Hand-over after the visit to the growers' co-operative

They want a battery-powered crop-spraying quadcopter for terraces and wet plots that a tractor cannot enter. We should plan on 200 a year.

What it must do:
- Carry 10 kg of liquid and hover for 10 minutes, fully loaded, on one set of batteries.
- Weigh 14.5 kg with batteries and an empty tank. Take-off must stay under 25 kg, the limit of their pilots' licence class.
- Treat a strip 4 m wide from 1 m above the crop, at 1.4 to 1.8 L/min. They stock 110-degree flat-fan tips, size 01, and want to keep them.
- Travel in a pick-up space 0.8 m wide, 1.2 m long and 0.7 m high. One person in gloves readies it without tools.
- Stand 147 N of lift from each rotor, and a 3 g landing with a full tank (300 N from the liquid).
- Live with spray mist, rain and rinsing.

What it must fit: their 22.2 V, 16 Ah packs, used two at a time for 44.4 V. Each is 76 x 192 x 58 mm and 1.95 kg, with a 10 mm plus and an 8 mm minus socket, 28 mm apart, in one end. One visible action must cut the battery power, and nobody must be able to connect a pack reversed.

Price: about 5,500 euros ex works, without packs and radio. Tooling for the whole machine must stay under 25,000 euros.

Our side: we are a small airframe builder with mills, lathes, saws, sheet cutting, bonding and an electronics bench. Within reach are subcontractors for casting, forging, extrusion, composite lay-up, plastics and rubber moulding of every kind, sheet forming, welding, 3D printing, plating and anodising.

# The design

**What the numbers demand**

I expect about 15.5 kg empty, so I size for 25.5 kg in the air, or 250 N. The structure has three hard cases: 147 N upward at each rotor, 25.5 kg landing at 3 g (188 N a leg), and the tank at 3 g. The packs ride on the tank, so its mounts see about 15.5 kg x 3 g = 460 N, more than the liquid's 300 N.

**A 4 m strip from 1 m up**

A 110-degree fan covers 2.86 m at 1 m. Nozzles under the motors, 0.92 m apart, would reach 3.78 m and miss the target. I use a boom across the middle with four nozzles, the outer tips 1.78 m apart. The boom rises outward by 5 degrees and tilts the fans with it, which gives 1.78 m + 2 x 1.73 m = 5.2 m. In plan, all four stand outside the rotor discs. Each half folds back at the landing gear and is held out by a sprung pin.

**Rotor size follows from ten minutes**

Two packs hold 44.4 V x 16 Ah = 710 Wh, of which I use 80%, or 568 Wh. Four 762 mm propellers need 1.87 kW of ideal power to hold 250 N. At 60% overall efficiency that is 3.1 kW, and 11 minutes. With 610 mm propellers it would be 3.9 kW and under 9 minutes. Motors 1,300 mm apart on the diagonal leave 157 mm between neighbouring tips.

Each motor drives its propeller directly. Hover takes 775 W x 0.93 / 314 rad/s = 2.3 N m at an estimated 3,000 rpm, against 2.5 rated and 6 peak. The peak draws 63 A from an 80 A controller, which sits under the motor and uses the aluminium pod as its heat sink. At full speed each 62 g blade pulls 2.2 kN on its pivot, so a hub and a strap hold the pivot bolt from both sides.

**Getting 1.7 m into a pick-up**

With the blades off, fixed arms would still measure 1.0 m across the pods. Arms folding downward fail too: the pod's rim lies 428 mm beyond the pin, and the arm is only 415 mm above the ground. So the arms swing sideways by 130 degrees, one behind the other round the body. Folded, the machine is about 0.65 x 1.0 m, and 0.58 m high.

Each fold carries 147 N x 384 mm = 56 N m. In a hook latch, 0.1 mm of play across the 40 mm joint would move the rotor by 1 mm. I make the two halves one 1:5 cone and wedge them together with a hand-screwed sleeve. Twelve turns free it, and an O-ring adds drag against shaking loose. The pin sits beside the bore, so the leads run straight through.

**Tubes and plates**

Arms, legs and boom are 7075 tube with a 1 mm wall. Carbon tube of the same size would save about 0.5 kg, but I choose aluminium for the price. The worst arm section is the 35 mm tube at its outer clamp: 75 N m on 714 mm³, net of the dowel holes, gives 105 MPa.

Two 3 mm phenolic laminate plates, routed without tooling, hold the arms between milled clamps. Short dowels pin each plate to the tube's wall. The arm's moment can thus enter the plates as 1.6 kN in their plane, and nothing crosses the leads' way.

**Tank, packs and legs in one stack**

The tank hangs between the legs, and the packs lie side by side on top of it, below the frame. Stacked, they would be 116 mm high, and only 105 mm is free above their mat. They slide in from the tail.

The legs are 18 mm tube leaning out by 21 degrees. A level 3 g landing without ground friction puts 188 N x 128 mm = 24 N m on 215 mm³, or 112 MPa. Touching down on one skid doubles that. Milled collars clamp the tank's four mounts to the legs. The tank's bores float 2 mm each way on metal sleeves, because a moulding this size shrinks unevenly.

**Where the tooling money goes**

An injection mould for either half of the shell would take most of the 25,000 euros. The shells are therefore vacuum-formed ASA, and the tank is rotationally moulded polyethylene with turned necks welded on. Only the pod covers and lenses, at 800 a year each, get small injection moulds. The metal fittings are milled or turned, and the hub straps are laser-cut.

**Spray circuit**

A 5 L/min diaphragm pump with a 5 bar bypass feeds a flow meter, a tee and the two boom halves. Four size 01 tips give 4 x 0.39 L/min at 3 bar, so 1.2 to 2.0 L/min takes 1.8 to 4.9 bar. At 1.4 L/min the tank empties in 7 minutes. Each hose passes under its boom's pin, where folding asks for no extra length.

**Power and leads**

One harness joins the packs in series. Its pack plugs have a 10 mm and an 8 mm pin, and the thick one will not enter a minus socket. A single shrouded plug at one of the rear legs cuts the machine off from both packs. The 300 A fuse sits above the 252 A of four motors at peak. Leads run inside the arms, and a loose twist in each outer tube pays out the length that folding takes.

**Assembly and service**

The clamps' lower halves, power board, lower shell and legs go on the lower plate first. Complete arms are laid in from above, plugged in and capped. The upper plate and avionics follow, then the tank with its pump, the booms, the canopy and the propellers. Each propeller comes off by four screws, and the main fuse is reached through a window in the upper plate.

**Check against the brief**

- 10 kg of liquid: missed for now, as the take-off limit leaves about 9.5 kg. The tank should hold 10 to 11 litres; to be measured.
- 10 minutes' hover: 11 calculated; to be tested.
- 14.5 kg empty: missed, at an estimated 15.5 kg. The tubes must become carbon after all, and the milled fittings must give up the other 0.5 kg, plus whatever the spreaders and boots named below add; where they can spare it has to be worked out. The plates must not be thinned for it, as their strength is still unproven.
- Take-off under 25 kg: missed by about 0.5 kg with a full tank. Each machine is therefore weighed with two packs and filled with water on the scale to just under 25 kg, and a line drawn on the translucent tank at that level is its fill mark. It allows about 9.5 kg now, and 10.5 kg once that kilogram is out. The water's weight is written beside the line, and a mix denser than water is weighed out to that figure: at 1.05 kg a litre, filling to the line would put in 0.5 kg too much. Carbon tubes would only just bring a full tank to the limit.
- 4 m strip: 5.2 m by geometry; evenness under the rotors' wash to be tested.
- 1.4 to 1.8 L/min with their tips: not shown yet. 1.8 L/min takes 4.0 bar at the tips and the bypass opens at 5, so hoses, flow meter and anti-drip valves may lose 1 bar together; their loss has to be measured.
- Transport space: met, at 0.65 x 1.0 x 0.58 m in 0.8 x 1.2 x 0.7 m.
- Tool-free set-up in gloves: sleeves, boom pins, straps and plugs all work by hand; to be tried in gloves.
- 147 N a rotor: to be tested. The worst arm tube sees 105 MPa; the plates' dowel holes need a proof load, and so do carbon tubes where they are pinned and clamped.
- 3 g landing: missed for now, as the lower plate fails by calculation. Aluminium legs hold by calculation, at 224 MPa on one skid against a yield of about 500, and carbon ones must still be proved in their collars. But each can lever 27 N m into the 3 mm lower plate, or 54 N m on one skid. Over 120 mm of plate that is 150 or 300 MPa, and phenolic laminate breaks at 100 to 150. Metal spreaders must tie the leg sockets to the arm seats, and I would load that spot first.
- Mist, rain and rinsing: the shell's seam and arm openings are sealed, and the power and lamp boards must be varnished after soldering, with the sockets masked, but the leg and lead openings underneath stay open and need rubber boots; to be tested. Carbon tubes must be insulated from the aluminium fittings, which would corrode against them in the wet.
- Packs, isolation and polarity: met, with 152 x 192 x 58 mm of packs on a 152 x 200 mm tray under 105 mm of free height, one plug for both poles, and a 10 mm pin that no 8 mm socket takes.
- Price and tooling: not costed; both need quotes before release. Formed shells and the moulded tank serve them; carbon tube will raise the price.

Still open: 147 N is a structural load, not proven lift. It would need about 4,600 rpm, and the motors run 4,440 unloaded at 44.4 V, so the reserve over hover's 62.5 N must be measured on a stand. In flight the only stop is the radio's disarm switch, so the flight controller must be set to land by itself when the radio link is lost, and the co-operative be asked whether their licence class wants a second stop. Folded arms and booms are held by friction alone, and could swing out at whoever lifts the machine. Two 20 mm hook-and-loop straps must therefore come with it: 2.5 m to go round the four pods, and 1.3 m to go round the two booms. They stay in the pick-up during flight. The fuse guards against a short circuit only, so each speed controller's limit must be set to 63 A.

The model that follows doesn't have the lighter structure, spreaders, boots, varnish, fill mark or transport straps yet, and that holds up its release.

design.py (build123d, millimetres) builds the pieces and their assembly, and ends with product, the parts list, where each made piece names the folder of its shop programs. Its other words: bodies: what moves as one, the first standing still; joins: how the copies of a body hold; joints: a tree, each at 0 in the pose drawn; stops: copies that meet at the end of a range; cables: drawn only; order: each copy with the way it comes from, and how far; show: about six seconds of the product at work; carries: the load of its use; yearly: how many are made in a year; spec: the ratings, loads, sizes and flows of such a product; drives: what moves each axis; tools: tool points with their payload; balances: it walks, flies, swims or balances. Part 1 of 4:

FILE: design.py
"""Agricultural spraying quadcopter: 10 litre tank, four folding arms, folding boom with four nozzles."""

import functools
import math

from build123d import *


# ---- Layout. The boom lies along x, the nose and filler point to -y.
MOTOR_R, ARM_Z = 650, 415
ARM_ANGLES = (-45, -135, 135, 45)  # front right, front left, rear left, rear right
HANDS = (1, -1, 1, -1)  # 1 turns counter-clockwise, seen from above
BLADE_ANGLES = (30, -30, 30, -30)  # where the propellers stand, from their arms
TUBE_WALL = 1
BOND, SLIDE, LEAD_IN = 0.1, 0.1, 0.5  # play in a bonded seat and in an open clamp; chamfer on what is pushed in
SLIT, SAW_D = 1.5, 50  # clamp slit, and the saw that cuts it
PITCH = {3: 0.5, 4: 0.7, 5: 0.8, 6: 1.0}
CLEAR = {3: 3.4, 4: 4.5, 5: 5.5}
SINK = 2.24  # ISO 10642 head over its screw's size
SNUG = 3.1  # hole for an M3 that works in shear
GRIP = 0.3  # by which a rubber seat is squeezed

# ---- Centre frame
PLATE_T, DECK_T = 3, 2
PLATE_X, PLATE_Y, PLATE_R = 125, 160, 146  # to the side, to the nose, along an arm
SEAT_RS, SEAT_T, SEAT_W, SEAT_H, SEAT_SCREW_Y, CLAMP_GAP = (82, 138), 10, 52, 22, 22, 1
DOWEL_D, DOWEL_L, DOWEL_HOLE = 5, 10, 5.1
CAP_LEDGE, CAP_TOP_W, CAP_SCREW_Y = 11, 34, 13
LOWER_Z, UPPER_Z = ARM_Z - SEAT_H - PLATE_T, ARM_Z + SEAT_H  # undersides of the two plates
HATCH, PRESS_NUT_HOLE = (96, 116), 4.2
DECK = (76, 144)
DECK_SCREWS = [(x, y) for x in (-18, 18) for y in (-66, 66)]
CANOPY_SCREWS = [(x, y) for x in (-31, 31) for y in (-48, 48)]
LEAD_SLOT, LEAD_X = (20, 44), 106
BOARD_W, BOARD_CUT, BOARD_T, BOARD_POST = 104, 18, 2, 10
BOARD_SCREWS = [(x, y) for x in (-20, 20) for y in (-45, 45)]
BOARD_Z = LOWER_Z + PLATE_T + BOARD_POST
XT90, XT30 = (27, 20.8, 10.5, 16), (11, 10, 5.2, 9)  # a socket's length, width and height, and its plug's length
SOCKET_R, AUX_R = 46.5, 50  # the sockets' mouths from the centre
LEAD_PADS, LEAD_HOLE, MAIN_LEAD = [(-41, -9), (-41, 9)], 6, 8  # battery plus and minus, 6 AWG
FUSE, FUSE_X, FUSE_STUD_Y, FUSE_SCREW_Y = (22, 56, 16), -71, 15, 23
FUSE_SCREWS = [(FUSE_X, y) for y in (-FUSE_SCREW_Y, FUSE_SCREW_Y)]
XT90_PIN_R, XT90_PIN_Y, XT30_PIN_R, XT30_PIN_Y, AUX_ANGLES = 22, 5.45, 40, 2.5, (0, -90)  # the small sockets feed pump and power module
CONTROLLER, POWER_MODULE, RECEIVER, MODULE_Y, PAD_T = (46, 72, 16), (54, 36, 14), (46, 28, 13), 132, 3

# ---- Red shell. A facet is (azimuth, elevation of its normal, a point on it), and has a twin across x = 0.
SHELL_WALL, SHELL_EDGE, SHELL_DRAFT, SEAM = 2, 8, 3, 1.2
STRIP_WEB, STRIP_FLANGE, STRIP_INSETS = 2, 8, (0.3, 2.2, 3.2)  # the seam's sponge strip, and where its web and flange lie within the shell's outline
SHELL_SIDES = [(0, 131), (45, 154), (71, 173), (90, 175)]  # azimuth, and distance from the centre at the seam
CANOPY_POST, BELLY_POST, POST_FLATS, SEAL_T = 30, 20, 5.5, 0.85  # a 1 mm sealing washer, squeezed
CANOPY_TOP = UPPER_Z + PLATE_T + DECK_T + CANOPY_POST + SHELL_WALL - ARM_Z
CANOPY_WALL_H, CANOPY_SLOPES = (31, 30, 26, 26), (70, 70, 72, 73)  # the crown
DISH_D, DISH_FLOOR_D, DISH_H = 42, 26, 4
BELLY_DEPTH = ARM_Z - LOWER_Z + BELLY_POST + DISH_H + SHELL_WALL
BELLY_WALL_H, BELLY_SLOPES = (34, 32, 29, 29), (50, 52, 60, 60)
DISHES = [(-46, 0), (46, 0), (0, -102), (0, 102)]
DRAINS, DRAIN_D = [(x, -139.5) for x in (-64.5, 64.5)], 4
LEG_WINDOW, LEG_WINDOW_X, WINDOW_TOP = (60, 40), 110, 29
RING_SEAT_D, RING_D, RING_FROM, RING_GROOVE, RING_TO = 40, 45, 148, (150.8, 154.1), 160
MAST_Y, MAST_D, MAST_L, FOOT_D, FOOT_H, FOOT_FLANGE, FOOT_SOCKET = 36, 5, 80, 24, 22, 5.5, 10
FOOT_SCREWS = [(0, 8.5), (-6, -6), (6, -6)]  # unevenly spaced, so that the compass fits one way only
PUCK_D, PUCK_H, PUCK_BOSS, PUCK_SOCKET, STEM_D = 46, 13, 7, 4, 9
MAST_PIN_D, MAST_PIN_L, MAST_PINS = 2, 8, (FOOT_SOCKET / 2, MAST_L - PUCK_SOCKET - PUCK_BOSS / 2)  # they clock mast and compass to the foot

# ---- Arm and fold. The fold's pieces are measured from the pin, along the arm.
INNER_D, OUTER_D, ARM_ROOT, FOLD_R = 35, 30, 72, 266
FOLD_D, FOLD_BORE, FOLD_BACK, SPIGOT_L, TONGUE_L, FOLD_PLAY = 40, 29, 14, 30, 29, 0.1
INNER_BORE, OUTER_BORE, HEEL_D = 26, 22, 37  # in the two spigots; the outer half where it passes the ears
PIN_D, PIN_L, PIN_WASHER, PIN_Y, KNUCKLE_R, EAR_H, EAR_FLOOR, FOLD_ANGLE = 6, 25, 1.6, 25, 6, 24, 6.4, 130
BUSH_D, BUSH_L, BUSH_FLANGE_D, BUSH_FLANGE = 8, 4, 12, 1  # flanged composite bush
LEAF_H, LEAF_END, COLLAR_X = 10, 10, 10.5
EAR_GAP = LEAF_H + 2 * BUSH_FLANGE + 0.05  # the pin's nut draws the ears onto the bushes' flanges, and so sets the drag
SLEEVE_D, SLEEVE_X, SLEEVE_TURNS, SLEEVE_OFF = 44, 12, 12, 16  # turns that free the fold, and that take the sleeve off
TAPER, SLEEVE_CONE, SLEEVE_DRAW = 1 / 5, 18, 2  # both halves form one cone, which the sleeve wedges shut with this much draw to spare
SHOULDER_X, THREAD_D, THREAD_PITCH, RELIEF_D, RELIEF_L, FOLD_END = 34, 36, 1.5, 33.8, 3, 59
SLEEVE_L, SLEEVE_THREAD = 50, SHOULDER_X + SLEEVE_DRAW - SLEEVE_X
DRAG_X, DRAG_BORE, DRAG_CORD, DRAG_GROOVE_W = 31.5, 34, 1.5, 2  # an O-ring keeps the sleeve from shaking loose
TUBE_SCREW_X = 15  # from each tube's end

# ---- Pod and motor, measured from where the arm's axis meets the rotor's
POD_D, POD_LOW, POD_TOP, POD_WALL, POD_DECK = 88, -8, 18, 2, 4
TUBE_STOP, CLAMP_L, CLAMP_R, CLAMP_W, CLAMP_FLANGE, CLAMP_FLAT = 46, 46, 17.5, 52, 5.5, 6
CLAMP_SCREWS = [(x, y) for x in (-11, 11) for y in (-22, 22)]
CLAMP_X = -TUBE_STOP - CLAMP_L / 2
SCALLOP_Y, SCALLOP_R = 27, 6.5  # between the clamp's screws
LEAD_D, LEAD_UP, PHASE_X, PHASE_D, PHASE_LEAD, PHASE_R = 12, 1, -33, 12, 4, 2.6
COVER_H, COVER_D, COVER_FLOOR_D, COVER_WALL = 10, 86, 76, 2
COVER_SCREWS = [(33 * math.cos(math.radians(a)), 33 * math.sin(math.radians(a))) for a in (60, 120, 240, 300)]
LENS_W, LENS_X, LENS_LAP, LENS_LIP = 42, 25, 2, 1.2
LAMP, LAMP_X, LAMP_Z, LAMP_SCREW_Y, LAMP_T = (15, 36), 29, -3, 13.5, 1.6
LAMP_PADS = [(-4.5, -2), (-4.5, 2)]  # plus and minus
ESC, ESC_X, ESC_SCREW_Y, ESC_LUG = (36, 44, 17), 2, 26, 4.5
BULLET_D, BULLET_L, BULLET_COLLAR, BULLET_YS, BULLET_Z, SIGNAL_AT = 5, 9, 3, (-16, -8, 0, 8, 16), 2, (12, 9.5)  # plus, three phases, minus; the signal socket
MOTOR_PCD, PILOT_BORE, PILOT_H = 35, 18, 2  # four M4 on a 35 mm circle, as motors of this class have
BASE_T, BASE_HUB_D, BASE_HUB_H, STATOR_BORE, BASE_H = 7, 44, 10, 30, 29
BASE_PAD_D, BASE_LIFT = 48, 3  # the base stands on a pad: air comes in and water runs out all round
STATOR_D, STATOR_H, SLOTS, POLES = 81, 18, 36, 42
SHAFT_D, BEARING_D, BEARING_W, BEARING_RING_D, BEARING_ZS = 12, 24, 6, 15.8, (5, 23)  # 6901
WAVE_D, WAVE_BORE, WAVE_T, WAVE_H = 23.6, 20.2, 0.3, 1.2  # under the upper bearing, whose outer ring floats
ROTOR_Z, ROTOR_H, ROTOR_BORE, BELL_T = 8.5, 25.5, 85, 5
BELL_SPIGOT, BELL_SKIRT_D, BELL_RECESS, BELL_PRESS = 5, 81, 3.2, 0.06  # pressed into the magnet ring with retaining compound; the rotor is then balanced
BELL_Z = ROTOR_Z + ROTOR_H  # the motor's heights are measured from the pod's top
SHAFT_HEAD_D, SHAFT_HEAD_H, SHAFT_PROUD, SHAFT_BORE, SHAFT_BORE_L, SHAFT_WASHER_T = 16, 4, 2, 7, 18, 2
SHAFT_END = BEARING_ZS[0] + 0.8  # short of the lower ring, so that the end screw clamps rings, spacer and bell
HUB_L, HUB_W, HUB_D, HUB_T, POST_D, POST_BORE, STRAP_W, STRAP_T = 76, 22, 40, 7, 18, 12, 16, 4
HUB_SCREWS = [(x, y) for x in (-7.5, 7.5) for y in (-13, 13)]  # beside the strap; they clock the pivots over the bell's windows
PIVOT_D, PIVOT_L, PIVOT_THREAD, PIVOT_NECK, PIVOT_HOLE = 6, 16, 9.5, 2.4, 6.1  # ISO 7379; a blade pulls on it with 2.2 kN at full speed
PIVOT_X, ROOT_R, ROOT_T, WASHER_T, PROPELLER_D = 27, 14, 6, 1, 762
HUB_Z = BELL_Z + BELL_T
POST_H = ROOT_T + 2 * WASHER_T
BLADE_SWING = 180 - math.degrees(math.asin((ROOT_R + POST_D / 2) / PIVOT_X))
# From the pivot: chord, thickness, pitch angle
AEROFOIL = [(0, 0.2), (0.1, 0.75), (0.3, 1), (0.65, 0.75), (1, 0.1)]  # along the chord, thickness
BLADE_ROWS = [(22, 27, 5.6, 0), (50, 42, 6, 10), (95, 62, 6, 16), (160, 57, 5, 13), (240, 45, 3.8, 10), (320, 31, 2.6, 8), (PROPELLER_D / 2 - PIVOT_X, 16, 1.6, 7)]

# ---- Landing gear. Heights on a leg are measured along it from the skid's axis.
LEG_D, LEG_Y, LEG_LEAN, SKID_X, SKID_L, FOAM_D, FOAM_BORE = 18, 67, 21, 250, 504, 35, 17
SKID_Z = FOAM_D / 2
COLLAR_D, PINCH_X, PINCH_W, PINCH_END = 23, 15, 12, 19
LEG_BORE = LEG_D + SLIDE
TEE_L, TEE_H, TEE_FLOOR, TEE_EAR = 2 * PINCH_END, 38, 11, 10
TEE_SKID_BORE, TEE_LEG_BORE = LEG_D, LEG_D + 0.4  # the skid's is reamed H7 and the leg's is wide, so that the slit closes on the skid first
LEG_TOP = (LOWER_Z - SKID_Z) / math.cos(math.radians(LEG_LEAN))
LEG_TOP_X = SKID_X - LEG_TOP * math.sin(math.radians(LEG_LEAN))
SOCKET_HEAD, SOCKET_L, SOCKET_W, SOCKET_OUT, SOCKET_PINCH, SOCKET_BORE = 14, 42, 28, 14, 35, 13
SOCKET_COLLAR, SOCKET_RELIEF = 2 * (SOCKET_L - SOCKET_PINCH), 4  # a cut half across the barrel frees a collar that the pinch screw can close
SOCKET_SCREWS = [(x, y) for x in (-10, 10) for y in (-8, 8)]
LEG_L = round(LEG_TOP - SOCKET_HEAD - TEE_FLOOR, 1)
FOAM_L = SKID_L / 2 - LEG_Y - TEE_L / 2
BRACE_S, BRACE_PITCH, BRACE_SHOULDER, BRACE_SPIGOT = 166, 30, 13, 16
BRACE_L = 2 * (LEG_Y - BRACE_SHOULDER)
LUG_S, PLUG_S, LUG_H, LUG_W, LUG_T, LUG_DROP = 238, 314, 18, 16, 9, 9  # collars are set along the leg by a gauge from the tee
PLUG_HEAD, PLUG_DEEP = 3, 11

# ---- Tank
TANK_WALL, TANK_EDGE, TANK_BLEND, TANK_TOP, TANK_BOTTOM = 3, 9, 5, 277, 102
TANK_FACETS = [
    (0, 90, (0, 0, TANK_TOP)), (0, -90, (0, 0, TANK_BOTTOM)),
    (0, 27, (152, 0, 226)), (0, 0, (152, 0, 210)), (0, -19, (152, 0, 196)), (0, -72, (48, 0, TANK_BOTTOM)),
    (-46, 11, (152, -91, 208)), (-30, -31, (152, -91, 208)), (-90, 13, (0, -150, 172)), (-90, -33, (0, -150, 172)),
    (46, 13, (152, 98, 208)), (32, -33, (152, 100, 208)), (90, 10, (0, 188, 172)), (90, -54, (0, 188, 172)),  # the tail
]
LEDGE_Z = 153
LEDGE_FACETS = [(0, 0, (66, 0, 0)), (-90, 0, (0, -168, 0)), (0, -90, (0, 0, LEDGE_Z)), (-90, 72, (0, -168, 186)), (90, 0, (0, -100, 0))]
NECK_AT, NECK_TILT, NECK_D, NECK_H, NECK_BORE, NECK_PITCH = (0, -229, 267), 20, 60, 20, 46, 3
SPOUT_FACETS = [
    (-90, 90 - NECK_TILT, NECK_AT), (90, 84, (0, -190, 281)), (-90, -NECK_TILT, (0, -262, 255)), (-45, -14, (24, -251, 255)),
    (-13, 0, (37, -229, 0)), (-30, -32, (30, -168, 184)), (-90, -58, (0, -166, 183)), (90, 0, (0, -100, 0)), (0, -90, (0, 0, 176)),
]
BAY_Z, BAY_FRONT = 248, -90
BAY_FACETS = [(0, -90, (0, 0, BAY_Z)), (0, -12, (86, 0, BAY_Z)), (-90, -12, (0, BAY_FRONT, BAY_Z)), (90, 0, (0, 260, 0)), (0, 90, (0, 0, 320))]
BOLT_X, NOTCH_X, NOTCH_W, NOTCH_R = 134, 118, 31, 6
BOLT_BORE, BOLT_SLEEVE, TANK_WASHER_T = 12, 8, 2  # each bolt clamps a metal sleeve; the tank rests on its washer, and floats 2 each way
LUG_Z = round(SKID_Z + LUG_S * math.cos(math.radians(LEG_LEAN)) - LUG_DROP, 1)  # where the lugs bear on the tank
LUG_REACH = SKID_X - LUG_S * math.sin(math.radians(LEG_LEAN)) - BOLT_X
BELT_H = 30
OUTLET_Y, OUTLET_D, OUTLET_H, OUTLET_BORE, OUTLET_PITCH = -74, 36, 15, 22, 2
BOSS_H, NECK_WALL, STRAINER_LIP, STRAINER_LIP_T = 5, 2, 2.5, 1.5  # the threaded necks are spin-welded to moulded bosses
GASKET_T, CAP_WALL, CAP_FLOOR, OUTLET_FLOOR, G14_D, G14_PITCH = 1.5, 4, 3, 7, 13.16, 1.337  # G1/4 port
GASKET_SET = 0.8 * GASKET_T  # as the cap squeezes it
GRIP_WALL, FLUTES, FLUTE_R, FLUTE_DEEP, FLUTE_Z = 5.5, 12, 5, 1.5, 11  # of the filler cap
VENT_D = 5  # seat of the one-way vent
INSERT_D, INSERT_L, INSERT_HOLE = 5, 6, 8
PUMP_SCREWS = [(x, y) for x in (-34, 34) for y in (10, 70)]
TRAY_SCREWS = [(x, y) for x in (-60, 60) for y in (-66, 98)]
TRAY_HOLE, PUMP_HOLE = 7, 6  # wide for their M4 screws, because the inserts move as the tank shrinks
WIDE_WASHER_D, WIDE_WASHER_T = 12, 1.6  # DIN 7349 M4, thick enough to bridge those holes
LEDGE_INSERTS = [(x, -150) for x in (-48, 48)]
FLOOR_INSERTS = [(x, -57, 108.3) for x in (-70, 70)]
PACK, PACK_Y, TRAY, TRAY_LIFT = (76, 192, 58), 16, (152, 200), 2
BAND_YS, BAND_W, BAND_T = (-44, 62), 20, 1.2
MAT, MAT_T = (148, 146), 6  # it lies between the tray's screws, and holds the packs clear of their heads
HOLDER, HOLDER_R, HOLDER_X, PACK_SOCKET_X, PACK_SOCKET_Z = (30, 52, 16), 4, 7.5, 14, 42  # the battery's sockets
POLE_D, MINUS_D, POLE_L, POLE_GRIP_D, POLE_GRIP_L = 10, 8, 14, 13, 24  # their two-pole plugs: plus is too thick for a minus socket, so each goes on one way only
SHROUD_L, SHROUD_WALL, SHROUD_PLAY = 16, 1.5, 0.3  # the isolator plug's shroud goes over the holder, and covers the live pins when it is pulled
TRAY_Z = BAY_Z + TRAY_LIFT
PACK_Z = TRAY_Z + PLATE_T + MAT_T
PUMP_D, PUMP_DROP, PUMP_FOOT, PUMP_PORT_X, PUMP_PORT_Y, PUMP_SOCKET = 50, 27, 3, 36, 84, 14
METER_AT, METER_D, METER_H, METER_SCREW, METER_PORT = (64, -52), 30, 36, 9, 16

# ---- Boom, measured along it from midway between the two braces
BOOM_D, BOOM_RISE, BOOM_PIN, BOOM_FOLD = 20, 5, 36, 90
BRACKET_HOLES, BRACKET_W, BRACKET_T, BRACKET_SPAN, SADDLE_W = (30, 36), 44, 12, (-36, 27), 8
ROOT_BODY, ROOT_SPIGOT, SADDLE_HEEL, HEEL_GAP = 35, 30, 15, 0.15  # fork, tongue, bushes and pin have the sizes of the arms' folds
LATCH_X, LATCH_Z, LATCH_D, LATCH_PITCH, LATCH_THREAD, LATCH_PIN, LATCH_TRAVEL, LATCH_HOLE = 20, 20.5, 8, 1, 15, 4, 4, 4.1  # an index plunger holds the boom out
ROOT_FLATS = LATCH_X + BOOM_D / 2 + 1
JOIN_B, JOIN_L, JOIN_D, JOIN_BOLT, BOOM_END, NOZZLE_BS = 367, 64, 23, 24, 706, (178, 694)
HANGER_D, HANGER_L, HANGER_DROP, HANGER_PINCH, HANGER_BOSS = 28, 24, 20, 16.5, 20
STUB_D, STUB_L, STUB_SCREW = 12, 8, 4  # the nozzle's spigot; a cross screw holds it with its fan along the boom
NOZZLE_TEE_Z, NOZZLE_TEE_L, NOZZLE_CAP_Z, FITTING_L = -7, 22, -50, 28

DOWN = (Align.CENTER, Align.CENTER, Align.MAX)
UP = (Align.CENTER, Align.CENTER, Align.MIN)


# ---------------------------------------------------------------- features that many pieces share
def drilled(d, depth):
    """A hole down from each current location."""
    Cylinder(d / 2, depth, align=DOWN, mode=Mode.SUBTRACT)


def tapped(d, depth):
    """A blind thread down from each current location, with its deeper core hole."""
    drilled(d, depth)
    drilled(d - PITCH[d], depth + 2 * PITCH[d])


def sunk(d):
    """A through hole for an ISO 10642 screw."""
    CounterSinkHole(CLEAR[d] / 2, SINK * d / 2, counter_sink_angle=90)


def pinch_hole(half_width):
    """An M3 pinch screw's hole across a slit: clear in the near cheek, tapped in the far one."""
    drilled(CLEAR[3], half_width)
    drilled(3, 2 * half_width)


def half_section(points, plane=Plane.XZ):
    """The half section of a round piece."""
    with BuildSketch(plane, mode=Mode.PRIVATE) as section:
        with BuildLine():
            Polyline(points, close=True)
        make_face()
    return section.sketch


def turned(points):
    """Revolves (radius, z) about z."""
    revolve(half_section(points), Axis.Z)


def turned_x(points):
    """Revolves (x, radius) about x."""
    revolve(half_section(points, Plane.XY), Axis.X)


def inside_corners(sketch):
    """The vertices of an outline at which it turns inward."""
    face = sketch.face()
    probes = [Vector(0.3, 0).rotate(Axis.Z, a) for a in range(5, 360, 15)]
    return [v for v in face.outer_wire().vertices() if sum(face.is_inside(Vector(v) + p) for p in probes) > 13]


def facetted(facets, radius, grow=0):
    """The body within these facets and their twins, with its edges rounded to radius, and grown all round by grow."""
    core = Solid.make_box(1200, 1200, 1200, Plane((-600, -600, -400)))
    for azimuth, elevation, point in facets:
        a, e = math.radians(azimuth), math.radians(elevation)
        normal = Vector(math.cos(e) * math.cos(a), math.cos(e) * math.sin(a), math.sin(e))
        for side in (1, -1) if abs(normal.X) > 1e-6 else (1,):
            n = Vector(side * normal.X, normal.Y, normal.Z)
            core = core.split(Plane(Vector(side * point[0], *point[1:]) - n * radius, z_dir=n), Keep.BOTTOM)
    return core.offset_3d([], radius + grow, kind=Kind.ARC)


def tube(d, length, wall=TUBE_WALL, lead=0):
    """A length of tube, up from the origin, with that chamfer outside both ends."""
    if lead:
        r = d / 2
        turned([(0, 0), (r - lead, 0), (r, lead), (r, length - lead), (r - lead, length), (0, length)])
    else:
        Cylinder(d / 2, length, align=UP)
    Cylinder(d / 2 - wall, length, align=UP, mode=Mode.SUBTRACT)


def on_arms(r, y=0):
    """The place (r, y) of each arm, in plan."""
    return [tuple(Vector(r, y).rotate(Axis.Z, a))[:2] for a in ARM_ANGLES]


# ---------------------------------------------------------------- shell
def shell_facets(way, wall_heights, slopes, height):
    """Sides, shoulders and crown of the shell's upper (way 1) or lower half, from the seam."""
    facets = [(0, 90 * way, (0, 0, way * height)), (0, -90 * way, (0, 0, -way * 40))]
    for (azimuth, distance), wall_h, slope in zip(SHELL_SIDES, wall_heights, slopes):
        for a in {azimuth, -azimuth}:
            out = Vector(1, 0).rotate(Axis.Z, a)
            shoulder = out * (distance - wall_h * math.tan(math.radians(SHELL_DRAFT))) + Vector(0, 0, way * wall_h)
            facets += [(a, way * SHELL_DRAFT, tuple(out * distance)), (a, way * slope, tuple(shoulder))]
    return facets


@functools.cache
def canopy_form(wall=0):
    return facetted(shell_facets(1, CANOPY_WALL_H, CANOPY_SLOPES, CANOPY_TOP), SHELL_EDGE, -wall)


@functools.cache
def belly_form(wall=0):
    body = facetted(shell_facets(-1, BELLY_WALL_H, BELLY_SLOPES, BELLY_DEPTH), SHELL_EDGE, -wall)
    spread = wall * math.tan(math.atan2(DISH_H, (DISH_D - DISH_FLOOR_D) / 2) / 2)
    with BuildPart() as form:
        add(body)
        with Locations([(x, y, wall - BELLY_DEPTH) for x, y in DISHES]):
            Cone(DISH_D / 2 + spread, DISH_FLOOR_D / 2 + spread, DISH_H, align=UP, mode=Mode.SUBTRACT)
    return form.part


def arm_openings():
    with Locations([Rot(0, 0, a) * Pos(RING_TO, 0, 0) * Rot(0, 90, 0) for a in ARM_ANGLES]):
        drilled(RING_SEAT_D, RING_TO - RING_FROM)


def make_canopy():
    outer, inner = canopy_form(), canopy_form(SHELL_WALL)
    with BuildPart() as canopy:
        add(outer)
        add(inner, mode=Mode.SUBTRACT)
        split(bisect_by=Plane.XY.offset(SEAM / 2))
        arm_openings()
        with Locations(CANOPY_SCREWS):
            Hole(CLEAR[3] / 2)
        with Locations((0, MAST_Y)), Locations(FOOT_SCREWS):
            Hole(CLEAR[3] / 2)
    return canopy.part


def belly_windows():
    """In plan: a window for each leg, and a slot each side for the leads."""
    with BuildSketch(mode=Mode.PRIVATE) as windows:
        with GridLocations(2 * LEG_WINDOW_X, 2 * LEG_Y, 2, 2):
            RectangleRounded(*LEG_WINDOW, 8)
        with GridLocations(2 * LEAD_X, 0, 2, 1):
            RectangleRounded(*LEAD_SLOT, 8)
    return windows.sketch


def make_lower_shell():
    outer, inner = belly_form(), belly_form(SHELL_WALL)
    with BuildPart() as shell:
        add(outer)
        add(inner, mode=Mode.SUBTRACT)
        split(bisect_by=Plane.XY.offset(-SEAM / 2), keep=Keep.BOTTOM)
        arm_openings()
        extrude(Pos(0, 0, -WINDOW_TOP) * belly_windows(), -BELLY_DEPTH, mode=Mode.SUBTRACT)
        with Locations(DISHES):
            Hole(CLEAR[3] / 2)
        with Locations(DRAINS):
            Hole(DRAIN_D / 2)
    return shell.part


def seam_outline(inset):
    """In plan: the shell at its seam, inset all round."""
    with BuildSketch(mode=Mode.PRIVATE) as outline:
        Rectangle(2 * (SHELL_SIDES[0][1] - inset), 2 * (SHELL_SIDES[-1][1] - inset))
        for azimuth, distance in SHELL_SIDES[1:-1]:
            for a in (azimuth, -azimuth):
                Rectangle(2 * (distance - inset), MOTOR_R, rotation=a, mode=Mode.INTERSECT)
        fillet(outline.vertices(), SHELL_EDGE - inset)
    return outline.sketch


def seam_strip(azimuth):
    """A length of T strip between the two arms that flank this direction: its web is squeezed in the seam, its flange laps behind it."""
    face, lap, back = (seam_outline(inset) for inset in STRIP_INSETS)
    with BuildSketch(mode=Mode.PRIVATE) as quarter:
        with Locations(Rot(0, 0, azimuth - 45) * Pos((RING_SEAT_D + GRIP) / 2, (RING_SEAT_D + GRIP) / 2)):
            Rectangle(FOLD_R, FOLD_R, align=(Align.MIN, Align.MIN))
    with BuildPart(mode=Mode.PRIVATE) as strip:
        extrude((face - lap) & quarter.sketch, STRIP_WEB / 2, both=True)
        extrude((lap - back) & quarter.sketch, STRIP_FLANGE / 2, both=True)
    return strip.part


def make_side_seal():
    return seam_strip(0)


def make_end_seal():
    return seam_strip(90)


# ---------------------------------------------------------------- tank
NECK = Pos(NECK_AT) * Rot(NECK_TILT, 0, 0)
OUTLET = Pos(0, OUTLET_Y, TANK_BOTTOM) * Rot(180, 0, 0)
BOSSES = [(place * Pos(0, 0, BOSS_H), d, bore + 2 * NECK_WALL) for place, d, bore in ((NECK, NECK_D, NECK_BORE), (OUTLET, OUTLET_D, OUTLET_BORE))]  # top, diameter, hole
INSERTS = [
    *[Pos(x, y, TANK_BOTTOM) * Rot(180, 0, 0) for x, y in PUMP_SCREWS],
    *[Pos(x, y, BAY_Z) for x, y in TRAY_SCREWS],
    *[Pos(x, y, LEDGE_Z) * Rot(180, 0, 0) for x, y in LEDGE_INSERTS],
    *[Pos(place) * Rot(180, 0, 0) for place in FLOOR_INSERTS],
]
TANK_BOLTS = [(x, y) for x in (BOLT_X, -BOLT_X) for y in (-LEG_Y, LEG_Y)]


def notch_facets(way, z):
    """A notch in the tank's side, open upward (way 1) or downward from z; drawn along +y, about the bolt."""
    back = NOTCH_X - BOLT_X
    return [(0, -90 * way, (0, 0, z)), (0, 90 * way, (0, 0, z + way * 110)), (-90, -4 * way, (0, back, z)), (90, 0, (0, 60, 0)), (-10, -4 * way, (NOTCH_W / 2, 0, z))]


@functools.cache
def tank_form(wall=0):
    """The tank's outside as it leaves the mould, or with wall the room in it."""
    body, ledge, spout = facetted(TANK_FACETS, TANK_EDGE, -wall), facetted(LEDGE_FACETS, TANK_EDGE - 2, -wall), facetted(SPOUT_FACETS, TANK_EDGE + 3, -wall)
    bay = facetted(BAY_FACETS, NOTCH_R, wall)
    notches = [Pos(x, y) * Rot(0, 0, -90 if x > 0 else 90) * facetted(notch_facets(way, z), NOTCH_R, wall) for x, y in TANK_BOLTS for way, z in ((1, LUG_Z), (-1, LUG_Z - BELT_H))]
    with BuildPart() as pin:  # the wall wraps the pins that form the inserts' pockets
        Cylinder(INSERT_D / 2 + wall, INSERT_HOLE + wall, align=DOWN)
        if wall:
            fillet(pin.edges().group_by(Axis.Z)[0], wall)
    with BuildPart() as form:
        add(body)
        for lump in (ledge, spout):
            add(lump)
            fillet(form.edges(Select.NEW), TANK_BLEND + wall)
        for hollow in (bay, *notches):
            add(hollow, mode=Mode.SUBTRACT)
            fillet(form.edges(Select.NEW), TANK_BLEND - wall)
        for place, d, _ in BOSSES:
            with Locations(place * Pos(0, 0, -wall)):
                Cylinder(d / 2 - wall, BOSS_H + 8 - wall, align=DOWN)
            fillet(form.edges(Select.NEW), 1.5 + wall)
        with Locations([(x, y, LUG_Z + 1) for x, y in TANK_BOLTS]):
            drilled(BOLT_BORE + 2 * wall, BELT_H + 2)
        with Locations(INSERTS):
            add(pin.part, mode=Mode.SUBTRACT)
    return form.part


def make_tank():
    outer, room = tank_form(), tank_form(TANK_WALL)
    with BuildPart() as tank:
        add(outer)
        add(room, mode=Mode.SUBTRACT)
        for place, _, hole in BOSSES:
            with Locations(place):
                drilled(hole, TANK_WALL)
    return tank.part


def threaded_neck(thread_d, top, bore):
    """A neck with a spigot for its boss: z = 0 is the tank's face."""
    r, spigot, low = thread_d / 2, bore / 2 + NECK_WALL - 0.1, BOSS_H - TANK_WALL
    turned([(bore / 2, low), (spigot - 0.5, low), (spigot, low + 0.5), (spigot, BOSS_H), (r, BOSS_H), (r, top - 1.5), (r - 1.5, top), (bore / 2, top)])


def make_filler_neck():
    with BuildPart() as neck:
        threaded_neck(NECK_D, NECK_H, NECK_BORE)
        with Locations((0, 0, NECK_H)):
            drilled(NECK_BORE + 2 * STRAINER_LIP, STRAINER_LIP_T)
    return neck.part


def make_outlet_neck():
    with BuildPart() as neck:
        threaded_neck(OUTLET_D, OUTLET_H, OUTLET_BORE)
    return neck.part


def screw_cap(thread_d, neck_h, wall, floor, rim):
    """A cap, drawn on its neck: z = 0 is the tank's face."""
    r, out, top, low = thread_d / 2, thread_d / 2 + wall, neck_h + GASKET_SET, BOSS_H + 0.5
    turned([(0, top), (r + 0.5, top), (r + 0.5, top - 4), (r, top - 4), (r, low + 1), (r + 1, low), (out + rim, low), (out + rim, low + 4), (out, low + 5), (out, top + floor - 1.5), (out - 1.5, top + floor), (0, top + floor)])
    return top + floor


def make_filler_cap():
    with BuildPart() as cap:
        top = screw_cap(NECK_D, NECK_H, GRIP_WALL, CAP_FLOOR, 1)
        with Locations((0, 0, FLUTE_Z)), PolarLocations(NECK_D / 2 + GRIP_WALL - FLUTE_DEEP + FLUTE_R, FLUTES, 180 / FLUTES):
            Cylinder(FLUTE_R, top, align=UP, mode=Mode.SUBTRACT)
        with Locations((0, 0, top)):
            drilled(VENT_D, CAP_FLOOR)
    return cap.part


def make_outlet_cap():
    with BuildPart() as cap:
        top = screw_cap(OUTLET_D, OUTLET_H, CAP_WALL, OUTLET_FLOOR, 0.5)
        with Locations((0, 0, top)):
            drilled(G14_D, OUTLET_FLOOR)
    return cap.part


def gasket(outside, bore):
    with BuildSketch(mode=Mode.PRIVATE) as ring:
        Circle(outside / 2)
        Circle(bore / 2, mode=Mode.SUBTRACT)
    extrude(ring.sketch, GASKET_T)


def make_filler_gasket():
    with BuildPart() as ring:
        gasket(NECK_D - 1, NECK_BORE + 2)
    return ring.part


def make_outlet_gasket():
    with BuildPart() as ring:
        gasket(OUTLET_D - 1, OUTLET_BORE + 2)
    return ring.part


def make_vent_valve():  # a duckbill that lets air in and no liquid out, down from the cap's top
    r, under = VENT_D / 2 + GRIP, -CAP_FLOOR
    with BuildPart() as valve:
        turned([(1, 1.2), (r + 1.5, 1.2), (r + 1.5, 0), (r, 0), (r, under), (r + 0.6, under), (2, under - 2), (1.6, under - 7), (0, under - 7), (0, under - 6), (1, under - 5)])
        with Locations((0, 0, under - 6)):
            Box(2, 0.1, 3, mode=Mode.SUBTRACT)  # its lips
    return valve.part


def make_strainer():  # a mesh basket whose lip lies under the filler's gasket
    r = NECK_BORE / 2 - 0.2
    with BuildPart() as basket:
        turned([(r + STRAINER_LIP, 0), (r + STRAINER_LIP, -STRAINER_LIP_T), (r, -STRAINER_LIP_T), (r, -6), (r - 5, -30), (0, -30), (0, -29), (r - 5.8, -29), (r - 1.5, -6), (r - 1.5, 0)])
        with PolarLocations(11, 8):
            Hole(3)
    return basket.part


def make_battery_tray():
    with BuildPart() as tray:
        with BuildSketch():
            RectangleRounded(*TRAY, 10)
            with GridLocations(64, 26, 2, 5):
                SlotOverall(46, 14, mode=Mode.SUBTRACT)
        extrude(amount=PLATE_T)
        with Locations([(x, y - PACK_Y) for x, y in TRAY_SCREWS]):
            Hole(TRAY_HOLE / 2)
    return tray.part


def make_pump_plate():
    (x0, y0), (x1, y1) = PUMP_SCREWS[0], PUMP_SCREWS[-1]
    reach = Vector(METER_AT) - Vector(x1 - 12, y0 + 6)
    with BuildPart() as plate:
        with BuildSketch() as outline:
            with Locations((0, (y0 + y1) / 2)):
                RectangleRounded(x1 - x0 + 16, y1 - y0 + 16, 8)
            with Locations(Vector(METER_AT) - reach / 2):
                SlotCenterToCenter(reach.length, METER_D, rotation=math.degrees(math.atan2(reach.Y, reach.X)))
            fillet(inside_corners(outline.sketch_local), 4)
        extrude(amount=-DECK_T)
        with Locations(PUMP_SCREWS):
            Hole(PUMP_HOLE / 2)
        with Locations(METER_AT), GridLocations(2 * METER_SCREW, 0, 2, 1):
            Hole(CLEAR[3] / 2)
    return plate.part


# ---------------------------------------------------------------- centre frame
SEAT_SCREWS = [p for r in SEAT_RS for y in (-SEAT_SCREW_Y, SEAT_SCREW_Y) for p in on_arms(r, y)]
CAP_SCREWS = [p for r in SEAT_RS for y in (-CAP_SCREW_Y, CAP_SCREW_Y) for p in on_arms(r, y)]
DOWELS = [p for r in SEAT_RS for p in on_arms(r)]  # each pins a plate to a wall of the tube: the arm's moment passes into the plates as shear, and nothing crosses the leads' way
LEG_SCREWS = [(s * (LEG_TOP_X + x), leg + y) for s in (1, -1) for leg in (-LEG_Y, LEG_Y) for x, y in SOCKET_SCREWS]


def plate_outline():
    corner = PLATE_R * math.sqrt(2)
    quarter = [(PLATE_X, corner - PLATE_X), (corner - PLATE_Y, PLATE_Y)]
    half = quarter + [(-x, y) for x, y in quarter[::-1]]
    with BuildSketch(mode=Mode.PRIVATE) as outline:
        Polygon(*half, *[(-x, -y) for x, y in half], align=None)
        fillet(outline.vertices(), 10)
    return outline.sketch


def make_lower_plate():
    outline = plate_outline()
    with BuildPart() as plate:
        with BuildSketch():
            add(outline)
            with GridLocations(2 * LEAD_X, 0, 2, 1):
                RectangleRounded(*LEAD_SLOT, 8, mode=Mode.SUBTRACT)
        extrude(amount=PLATE_T)
        with Locations(LEG_SCREWS + BOARD_SCREWS + FUSE_SCREWS + DISHES):
            Hole(CLEAR[3] / 2)
        with Locations(DOWELS):
            Hole(DOWEL_HOLE / 2)
        with Locations([Pos(x, y) * Rot(180, 0, 0) for x, y in SEAT_SCREWS]):
            sunk(3)
    return plate.part


def make_upper_plate():
    outline = plate_outline()
    with BuildPart() as plate:
        with BuildSketch():
            add(outline)
            RectangleRounded(*HATCH, 30, mode=Mode.SUBTRACT)
            with GridLocations(0, 2 * (MODULE_Y - 4), 1, 2):
                RectangleRounded(60, 40, 12, mode=Mode.SUBTRACT)
            with GridLocations(2 * (3 - FUSE_X), 0, 2, 1):  # the fuse is changed through one
                RectangleRounded(32, 62, 10, mode=Mode.SUBTRACT)
        extrude(amount=PLATE_T)
        with Locations(CAP_SCREWS + SEAT_SCREWS):  # a key reaches each clamp through the plate
            Hole(CLEAR[3] / 2)
        with Locations(DOWELS):
            Hole(DOWEL_HOLE / 2)
        with Locations(DECK_SCREWS):
            Hole(PRESS_NUT_HOLE / 2)
    return plate.part


def make_deck():
    with BuildPart() as deck:
        with BuildSketch():
            RectangleRounded(*DECK, 12)
            with GridLocations(0, 2 * 47, 1, 2):
                SlotOverall(36, 10, mode=Mode.SUBTRACT)
        extrude(amount=DECK_T)
        with Locations(DECK_SCREWS + CANOPY_SCREWS):
            Hole(CLEAR[3] / 2)
    return deck.part


def seat_half(way):
    """Half of the clamp round the inner tube, which lies along x: above (way 1) or below it."""
    with BuildSketch(Plane.YZ, mode=Mode.PRIVATE) as outline:
        with Locations((0, way * (SEAT_H + CLAMP_GAP / 2) / 2)):
            Rectangle(SEAT_W, SEAT_H - CLAMP_GAP / 2)
        Circle(INNER_D / 2, mode=Mode.SUBTRACT)
        chamfer([v for v in outline.vertices() if abs(v.X) > SEAT_W / 2 - 1], 0.8)
    extrude(outline.sketch, SEAT_T / 2, both=True)


def make_arm_seat():
    with BuildPart() as seat:
        seat_half(-1)
        with Locations([(0, y, -CLAMP_GAP / 2) for y in (-SEAT_SCREW_Y, SEAT_SCREW_Y)]):
            drilled(3, SEAT_H)
        Hole(DOWEL_D / 2)
    return seat.part


def make_seat_cap():
    with BuildPart() as cap:
        seat_half(1)
        with BuildSketch(Plane.YZ), Locations([(y, CAP_LEDGE + SEAT_H / 2) for y in (-CAP_TOP_W, CAP_TOP_W)]):
            RectangleRounded(CAP_TOP_W, SEAT_H, 2.2)
        extrude(amount=SEAT_T, both=True, mode=Mode.SUBTRACT)
        with GridLocations(0, 2 * SEAT_SCREW_Y, 1, 2):
            Hole(CLEAR[3] / 2)
        Hole(DOWEL_D / 2)
        with Locations([(0, y, SEAT_H) for y in (-CAP_SCREW_Y, CAP_SCREW_Y)]):
            tapped(3, 6)
    return cap.part


def make_power_board():
    with BuildPart() as board:
        with BuildSketch() as outline:
            Rectangle(BOARD_W, BOARD_W)
            chamfer(outline.vertices(), BOARD_CUT)
        extrude(amount=BOARD_T)
        with Locations(BOARD_SCREWS):
            Hole(1.6)
        with Locations(LEAD_PADS):
            Hole(LEAD_HOLE / 2)
        with Locations(on_arms(XT90_PIN_R, XT90_PIN_Y) + on_arms(XT90_PIN_R, -XT90_PIN_Y)):
            Hole(1.9)
        with Locations([Rot(0, 0, a) * Pos(XT30_PIN_R, y) for a in AUX_ANGLES for y in (-XT30_PIN_Y, XT30_PIN_Y)]):
            Hole(0.95)
    return board.part


def make_mast_foot():
    r, stem = FOOT_D / 2, STEM_D / 2
    with BuildPart() as foot:
        turned([(0, 0), (r, 0), (r, FOOT_FLANGE - 0.5), (r - 0.5, FOOT_FLANGE), (stem + 1.5, FOOT_FLANGE), (stem, FOOT_FLANGE + 4), (stem, FOOT_H - 0.5), (stem - 0.5, FOOT_H), (0, FOOT_H)])
        with Locations((0, 0, FOOT_H)):
            drilled(MAST_D + BOND, FOOT_SOCKET)
        with Locations(FOOT_SCREWS):
            Hole(1.5)
        with Locations(Pos(0, 0, FOOT_H - FOOT_SOCKET + MAST_PINS[0]) * Rot(0, 90, 0)):
            Hole(MAST_PIN_D / 2)
    return foot.part


def make_mast_seal():
    with BuildPart() as seal:
        Cylinder(FOOT_D / 2, 1, align=UP)
        with Locations(FOOT_SCREWS):
            Hole(CLEAR[3] / 2)
    return seal.part


def make_mast():
    with BuildPart() as mast:
        Cylinder(MAST_D / 2, MAST_L, align=UP)
        with Locations([Pos(0, 0, z) * Rot(0, 90, 0) for z in MAST_PINS]):
            Hole(MAST_PIN_D / 2)
    return mast.part


# ---------------------------------------------------------------- arm
INNER_L = FOLD_R - FOLD_BACK - ARM_ROOT
OUTER_L = MOTOR_R - TUBE_STOP - FOLD_R - FOLD_END


def cone_r(x):
    """The radius of the fold's cone at that distance from the pin."""
    return (FOLD_D - TAPER * (x - SLEEVE_X)) / 2


def make_inner_tube():
    with BuildPart() as arm:
        tube(INNER_D, INNER_L)
        with Locations([Pos(0, 0, r - ARM_ROOT) * Rot(0, 90, 0) for r in SEAT_RS]):
            Hole(DOWEL_HOLE / 2)
        with Locations(Pos(0, 0, INNER_L - TUBE_SCREW_X) * Rot(0, 90, 0)):
            Hole(SNUG / 2)
    return arm.part


def make_outer_tube():
    with BuildPart() as arm:
        tube(OUTER_D, OUTER_L)
        with Locations([Pos(0, 0, z) * Rot(0, 90, 0) for z in (TUBE_SCREW_X, OUTER_L - CLAMP_L / 2)]):  # parallel, so that they clock the pod to the fold's pin
            Hole(SNUG / 2)
    return arm.part


def make_inner_knuckle():
    """The fixed half of the fold: a spigot for the tube, two ears, and a tongue that is one half of the cone."""
    r, bore, way, spigot, back = FOLD_D / 2, FOLD_BORE / 2, INNER_BORE / 2, (INNER_D - 2 * TUBE_WALL - BOND) / 2, -FOLD_BACK - SPIGOT_L
    with BuildPart() as half:
        turned_x([(back, 0), (back, spigot - 0.6), (back + 0.6, spigot), (-FOLD_BACK, spigot), (-FOLD_BACK, r), (SLEEVE_X, r), (TONGUE_L, cone_r(TONGUE_L)), (TONGUE_L, 0)])
        with Locations((TONGUE_L - FOLD_PLAY, 0, 0)):
            Box(1, FOLD_D, FOLD_D, align=(Align.MIN, Align.CENTER, Align.CENTER), mode=Mode.SUBTRACT)
        with Locations((-FOLD_PLAY, 0, 0)):
            Box(TONGUE_L + 1, FOLD_D, FOLD_D + 2, align=(Align.MIN, Align.MIN, Align.CENTER), mode=Mode.SUBTRACT)
        with BuildSketch(Plane.YZ.offset(-FOLD_BACK)) as section:
            Circle(r)
            with Locations(((PIN_Y + KNUCKLE_R) / 2, 0)):
                Rectangle(PIN_Y + KNUCKLE_R, EAR_H)
            fillet(inside_corners(section.sketch_local), 4.2)
        extrude(amount=FOLD_BACK - FOLD_PLAY)
        with BuildSketch(Plane.XY.offset(-EAR_H / 2)), Locations((-KNUCKLE_R / 2, PIN_Y)):
            SlotCenterToCenter(KNUCKLE_R, 2 * KNUCKLE_R)
        extrude(amount=EAR_H)
        with BuildSketch():
            Polygon((-FOLD_BACK, PIN_Y - 3), (-FOLD_BACK + 9, PIN_Y + KNUCKLE_R), (-FOLD_BACK, PIN_Y + KNUCKLE_R), align=None)
        extrude(amount=EAR_H, both=True, mode=Mode.SUBTRACT)
        with Locations((0, PIN_Y - EAR_FLOOR, 0)):
            Box(3 * FOLD_BACK, 3 * KNUCKLE_R, EAR_GAP, align=(Align.CENTER, Align.MIN, Align.CENTER), mode=Mode.SUBTRACT)
        with BuildSketch():
            Polygon((back, 0), (TONGUE_L, 0), (TONGUE_L, bore), (6 - FOLD_BACK, bore), (2 - FOLD_BACK, way), (back + 1, way), (back, way + 1), align=None)
        revolve(axis=Axis.X, mode=Mode.SUBTRACT)
        with Locations((0, PIN_Y)):
            Hole(PIN_D / 2)
        with Locations((-FOLD_BACK - TUBE_SCREW_X, 0)):
            Hole(1.5)
    return half.part


def make_outer_knuckle():
    """The swinging half: a leaf whose heel stops the fold, the cone's other half, the sleeve's thread, and a spigot for the tube."""
    r, bore, way, spigot, end = FOLD_D / 2, FOLD_BORE / 2, OUTER_BORE / 2, (OUTER_D - 2 * TUBE_WALL - BOND) / 2, FOLD_END + SPIGOT_L
    groove, near, far = DRAG_BORE / 2, DRAG_X - DRAG_GROOVE_W / 2, DRAG_X + DRAG_GROOVE_W / 2
    crest, root, run_out = THREAD_D / 2, RELIEF_D / 2, SHOULDER_X + RELIEF_L
    face = Vector(1, 0).rotate(Axis.Z, 270 - FOLD_ANGLE)
    heel = Vector(0, PIN_Y) + face * EAR_FLOOR + face.rotate(Axis.Z, -90) * KNUCKLE_R
    with BuildPart() as half:
        turned_x([(LEAF_END, 0), (LEAF_END, r), (SLEEVE_X, r), (near, cone_r(near)), (near, groove), (far, groove), (far, crest), (SHOULDER_X, crest), (SHOULDER_X, root),
                  (run_out, root), (run_out + 1.1, crest), (FOLD_END - 1.1, crest), (FOLD_END, root), (FOLD_END, spigot), (end - 0.6, spigot), (end, spigot - 0.6), (end, 0)])
        with BuildSketch(Plane.YZ) as section:
            Circle(HEEL_D / 2)
            Rectangle(PIN_Y, LEAF_H, align=(Align.MIN, Align.CENTER))
            fillet(inside_corners(section.sketch_local), 2.1)
        extrude(amount=LEAF_END)
        with BuildSketch(Plane.YZ.offset(LEAF_END)):
            Circle(r + 1)
            add(section.sketch_local, mode=Mode.SUBTRACT)
        extrude(amount=COLLAR_X - LEAF_END, mode=Mode.SUBTRACT)
        Box(TONGUE_L, FOLD_D, FOLD_D + 2, align=(Align.MIN, Align.MAX, Align.CENTER), mode=Mode.SUBTRACT)
        with BuildSketch():
            with Locations((0, PIN_Y)):
                Circle(KNUCKLE_R)
            Polygon((0, bore + 2), (LEAF_END, bore + 2), (LEAF_END, PIN_Y + 1), heel, Vector(0, PIN_Y) + face * EAR_FLOOR + face.rotate(Axis.Z, -90), Vector(0, PIN_Y) + face * KNUCKLE_R, (0, PIN_Y), align=None)
        extrude(amount=LEAF_H / 2, both=True)
        with BuildSketch():
            Polygon((0, 0), (end, 0), (end, way + 1), (end - 1, way), (FOLD_END - 4, way), (FOLD_END - 10, bore), (0, bore), align=None)
        revolve(axis=Axis.X, mode=Mode.SUBTRACT)
        with Locations((0, PIN_Y)):
            Hole(BUSH_D / 2)
        with Locations((FOLD_END + TUBE_SCREW_X, 0)):
            Hole(1.5)
    return half.part


def make_lock_sleeve():
    """It seats on the cone and on nothing else; at 5.7 degrees a side it draws the arm straight and stays tight."""
    r, mouth, skirt, thread = SLEEVE_D / 2, FOLD_D / 2, cone_r(SLEEVE_X + SLEEVE_CONE), THREAD_D / 2
    with BuildPart() as sleeve:
        turned([(mouth, 0), (r - 0.5, 0), (r, 2), (r, SLEEVE_L - 20), (r - 2.5, SLEEVE_L), (thread, SLEEVE_L), (thread, SLEEVE_THREAD), (skirt, SLEEVE_THREAD), (skirt, SLEEVE_CONE)])
    return sleeve.part


# ---------------------------------------------------------------- pod
def clamp_outline(plane, way):
    """Half of the split clamp round the outer tube, crowned by a flat for the locating screw."""
    corner = Vector(CLAMP_FLAT / 2, POD_TOP)
    foot = corner.normalized().rotate(Axis.Z, -math.degrees(math.acos(CLAMP_R / corner.length))) * CLAMP_R
    with BuildSketch(plane, mode=Mode.PRIVATE) as outline:
        Circle(CLAMP_R)
        Polygon((0, 0), *[(way * side * p.X, way * p.Y) for side, p in ((1, foot), (1, corner), (-1, corner), (-1, foot))], align=None)
        Rectangle(CLAMP_W, CLAMP_GAP + 2 * CLAMP_FLANGE)
        with Locations((0, way * CLAMP_GAP / 2)):
            Rectangle(CLAMP_W + 2, CLAMP_W, align=(Align.CENTER, Align.MAX if way > 0 else Align.MIN), mode=Mode.SUBTRACT)
        fillet(inside_corners(outline.sketch_local), 5.2)
        Circle(OUTER_D / 2, mode=Mode.SUBTRACT)
    return outline.sketch

def pod_room(lamp_bosses):
    """In plan: the room for the speed controller, less the screw bosses."""
    bosses = COVER_SCREWS + [(LAMP_X, y) for y in (-LAMP_SCREW_Y, LAMP_SCREW_Y)] * lamp_bosses
    with BuildSketch(mode=Mode.PRIVATE) as room:
        Circle(POD_D / 2 - POD_WALL)
        for x, y in bosses:
            with Locations(Pos(x, y) * Rot(0, 0, math.degrees(math.atan2(y, x))) * Pos(10, 0)):
                SlotCenterToCenter(20, 7, mode=Mode.SUBTRACT)
        fillet([v for v in room.vertices() if Vector(v).length > POD_D / 2 - POD_WALL - 0.01 and abs(v.Y) > 1], 3.2)
    return room.sketch


def make_pod():
    clamp, room, deep_room = clamp_outline(Plane.YZ.offset(-TUBE_STOP), 1), pod_room(0), pod_room(1)
    with BuildPart() as pod:
        with BuildSketch(Plane.XY.offset(POD_LOW)) as plan:
            Circle(POD_D / 2)
            Rectangle(TUBE_STOP, CLAMP_W, align=(Align.MAX, Align.CENTER))
            fillet(inside_corners(plan.sketch_local), 6.5)
        extrude(amount=POD_TOP - POD_LOW)
        extrude(clamp, -CLAMP_L)
        extrude(Pos(0, 0, POD_LOW) * room, LAMP_Z - POD_LOW, mode=Mode.SUBTRACT)
        extrude(Pos(0, 0, POD_LOW) * deep_room, POD_TOP - POD_DECK - POD_LOW, mode=Mode.SUBTRACT)
        with Locations(Pos(-TUBE_STOP, 0, LEAD_UP) * Rot(0, -90, 0)):
            drilled(LEAD_D, 8)
        with Locations([(CLAMP_X + x, y) for x, y in CLAMP_SCREWS]):
            Hole(CLEAR[3] / 2)
        with Locations((CLAMP_X, -SCALLOP_Y), (CLAMP_X, SCALLOP_Y)):
            Hole(SCALLOP_R)
        with Locations((CLAMP_X, 0), (0, -ESC_SCREW_Y), (0, ESC_SCREW_Y)):
            Hole(1.5)
        with Locations(Pos(0, 0, POD_TOP)):
            Cylinder(BEARING_D / 2 - 0.03, PILOT_H, align=UP)  # pilot for the motor's base
            Hole(PILOT_BORE / 2, POD_DECK)
            with Locations((PHASE_X, 0)):
                drilled(PHASE_D, POD_DECK)
        with Locations(Pos(0, 0, POD_TOP - POD_DECK) * Rot(180, 0, 0)), PolarLocations(MOTOR_PCD / 2, 4, 45):
            sunk(4)
        with Locations([Pos(x, y, POD_LOW) * Rot(180, 0, 0) for x, y in COVER_SCREWS]):
            tapped(3, 8)
        with Locations([Pos(LAMP_X, y, LAMP_Z) * Rot(180, 0, 0) for y in (-LAMP_SCREW_Y, LAMP_SCREW_Y)]):
            tapped(3, 6)
    return pod.part


def make_pod_cap():
    clamp = clamp_outline(Plane.YZ, -1)
    with BuildPart() as cap:
        extrude(clamp, CLAMP_L / 2 - 0.2, both=True)
        with Locations(*CLAMP_SCREWS, (0, 0)):
            Hole(1.5)
        with GridLocations(0, 2 * SCALLOP_Y, 1, 2):
            Hole(SCALLOP_R)
    return cap.part


def dish(inset):
    """The pod cover's form, inset all round; z = 0 is its rim."""
    slant = math.atan2((COVER_D - COVER_FLOOR_D) / 2, COVER_H)
    top, depth = COVER_D / 2 - inset / math.cos(slant), COVER_H - inset
    with BuildPart(mode=Mode.PRIVATE) as form:
        Cone(top - depth * math.tan(slant), top, depth, align=DOWN)
        fillet(form.edges().filter_by(GeomType.CIRCLE).sort_by(Axis.Z)[0], 4.2 - inset)
    return form.part


def lens_window(margin=0):
    """The notch in the cover that the lens fills, drafted toward the floor."""
    with BuildPart(mode=Mode.PRIVATE) as window:
        with BuildSketch(), Locations((LENS_X + 20, 0)):
            RectangleRounded(40 + 2 * margin, LENS_W + 2 * margin, 4 + margin)
        extrude(amount=-COVER_H - 1, taper=2)
    return window.part


def make_pod_cover():
    outer, inner, window = dish(0), dish(COVER_WALL), lens_window()
    with BuildPart() as cover:
        add(outer)
        add([inner, window], mode=Mode.SUBTRACT)
        Hole(1)  # drain
        with Locations(COVER_SCREWS):
            Cone(3.6, 3.3, COVER_H - 1, align=DOWN)
            Cone(CLEAR[3] / 2, CLEAR[3] / 2 + 0.15, COVER_H, align=DOWN, mode=Mode.SUBTRACT)
    return cover.part


def make_lens():
    outer, inner, core, window, lap = dish(0), dish(COVER_WALL), dish(COVER_WALL + LENS_LIP), lens_window(-0.2), lens_window(LENS_LAP)
    with BuildPart() as lens:
        add(outer & window)
        add(inner & lap)
        add(core, mode=Mode.SUBTRACT)
    return lens.part


def make_lamp_board():
    with BuildPart() as board:
        with BuildSketch():
            RectangleRounded(*LAMP, 3)
        extrude(amount=LAMP_T)
        with GridLocations(0, 2 * LAMP_SCREW_Y, 1, 2):
            Hole(1.6)
    return board.part


# ---------------------------------------------------------------- motor and propeller
def spoke_windows(inner, outer):
    """Six cooling windows between spokes; one lies toward the arm."""
    with BuildSketch(mode=Mode.PRIVATE) as windows:
        Circle(outer)
        Circle(inner, mode=Mode.SUBTRACT)
        with PolarLocations(0, 3, 30, 180):
            Rectangle(3 * outer, 7, mode=Mode.SUBTRACT)
        fillet(windows.vertices(), 3.5)
    return windows.sketch


def make_motor_base():
    r, pad, seat, hub, land = POD_D / 2, BASE_PAD_D / 2, STATOR_BORE / 2 - 0.02, BASE_HUB_D / 2, WAVE_BORE / 2 + 0.2
    race, slide = BEARING_D / 2 - 0.007, BEARING_D / 2 + 0.008  # N7 for the lower bearing, which takes the thrust; G7 for the upper
    low, high = BEARING_ZS[0] + BEARING_W, BEARING_ZS[1] - WAVE_H
    windows = spoke_windows(hub + 3, r - 3)
    with BuildPart() as base:
        turned([(race + 0.4, 0), (pad, 0), (pad, BASE_LIFT), (r - 0.5, BASE_LIFT), (r, BASE_LIFT + 0.5), (r, BASE_T - 0.5), (r - 0.5, BASE_T), (hub, BASE_T), (hub, BASE_HUB_H), (seat, BASE_HUB_H),
                (seat, BASE_H - 0.5), (seat - 0.5, BASE_H), (slide + 0.4, BASE_H), (slide, BASE_H - 0.4), (slide, high), (land, high), (land, low), (race, low), (race, 0.4)])
        extrude(windows, BASE_T, mode=Mode.SUBTRACT)
        with PolarLocations(MOTOR_PCD / 2, 4, 45):
            Hole(2)
    return base.part
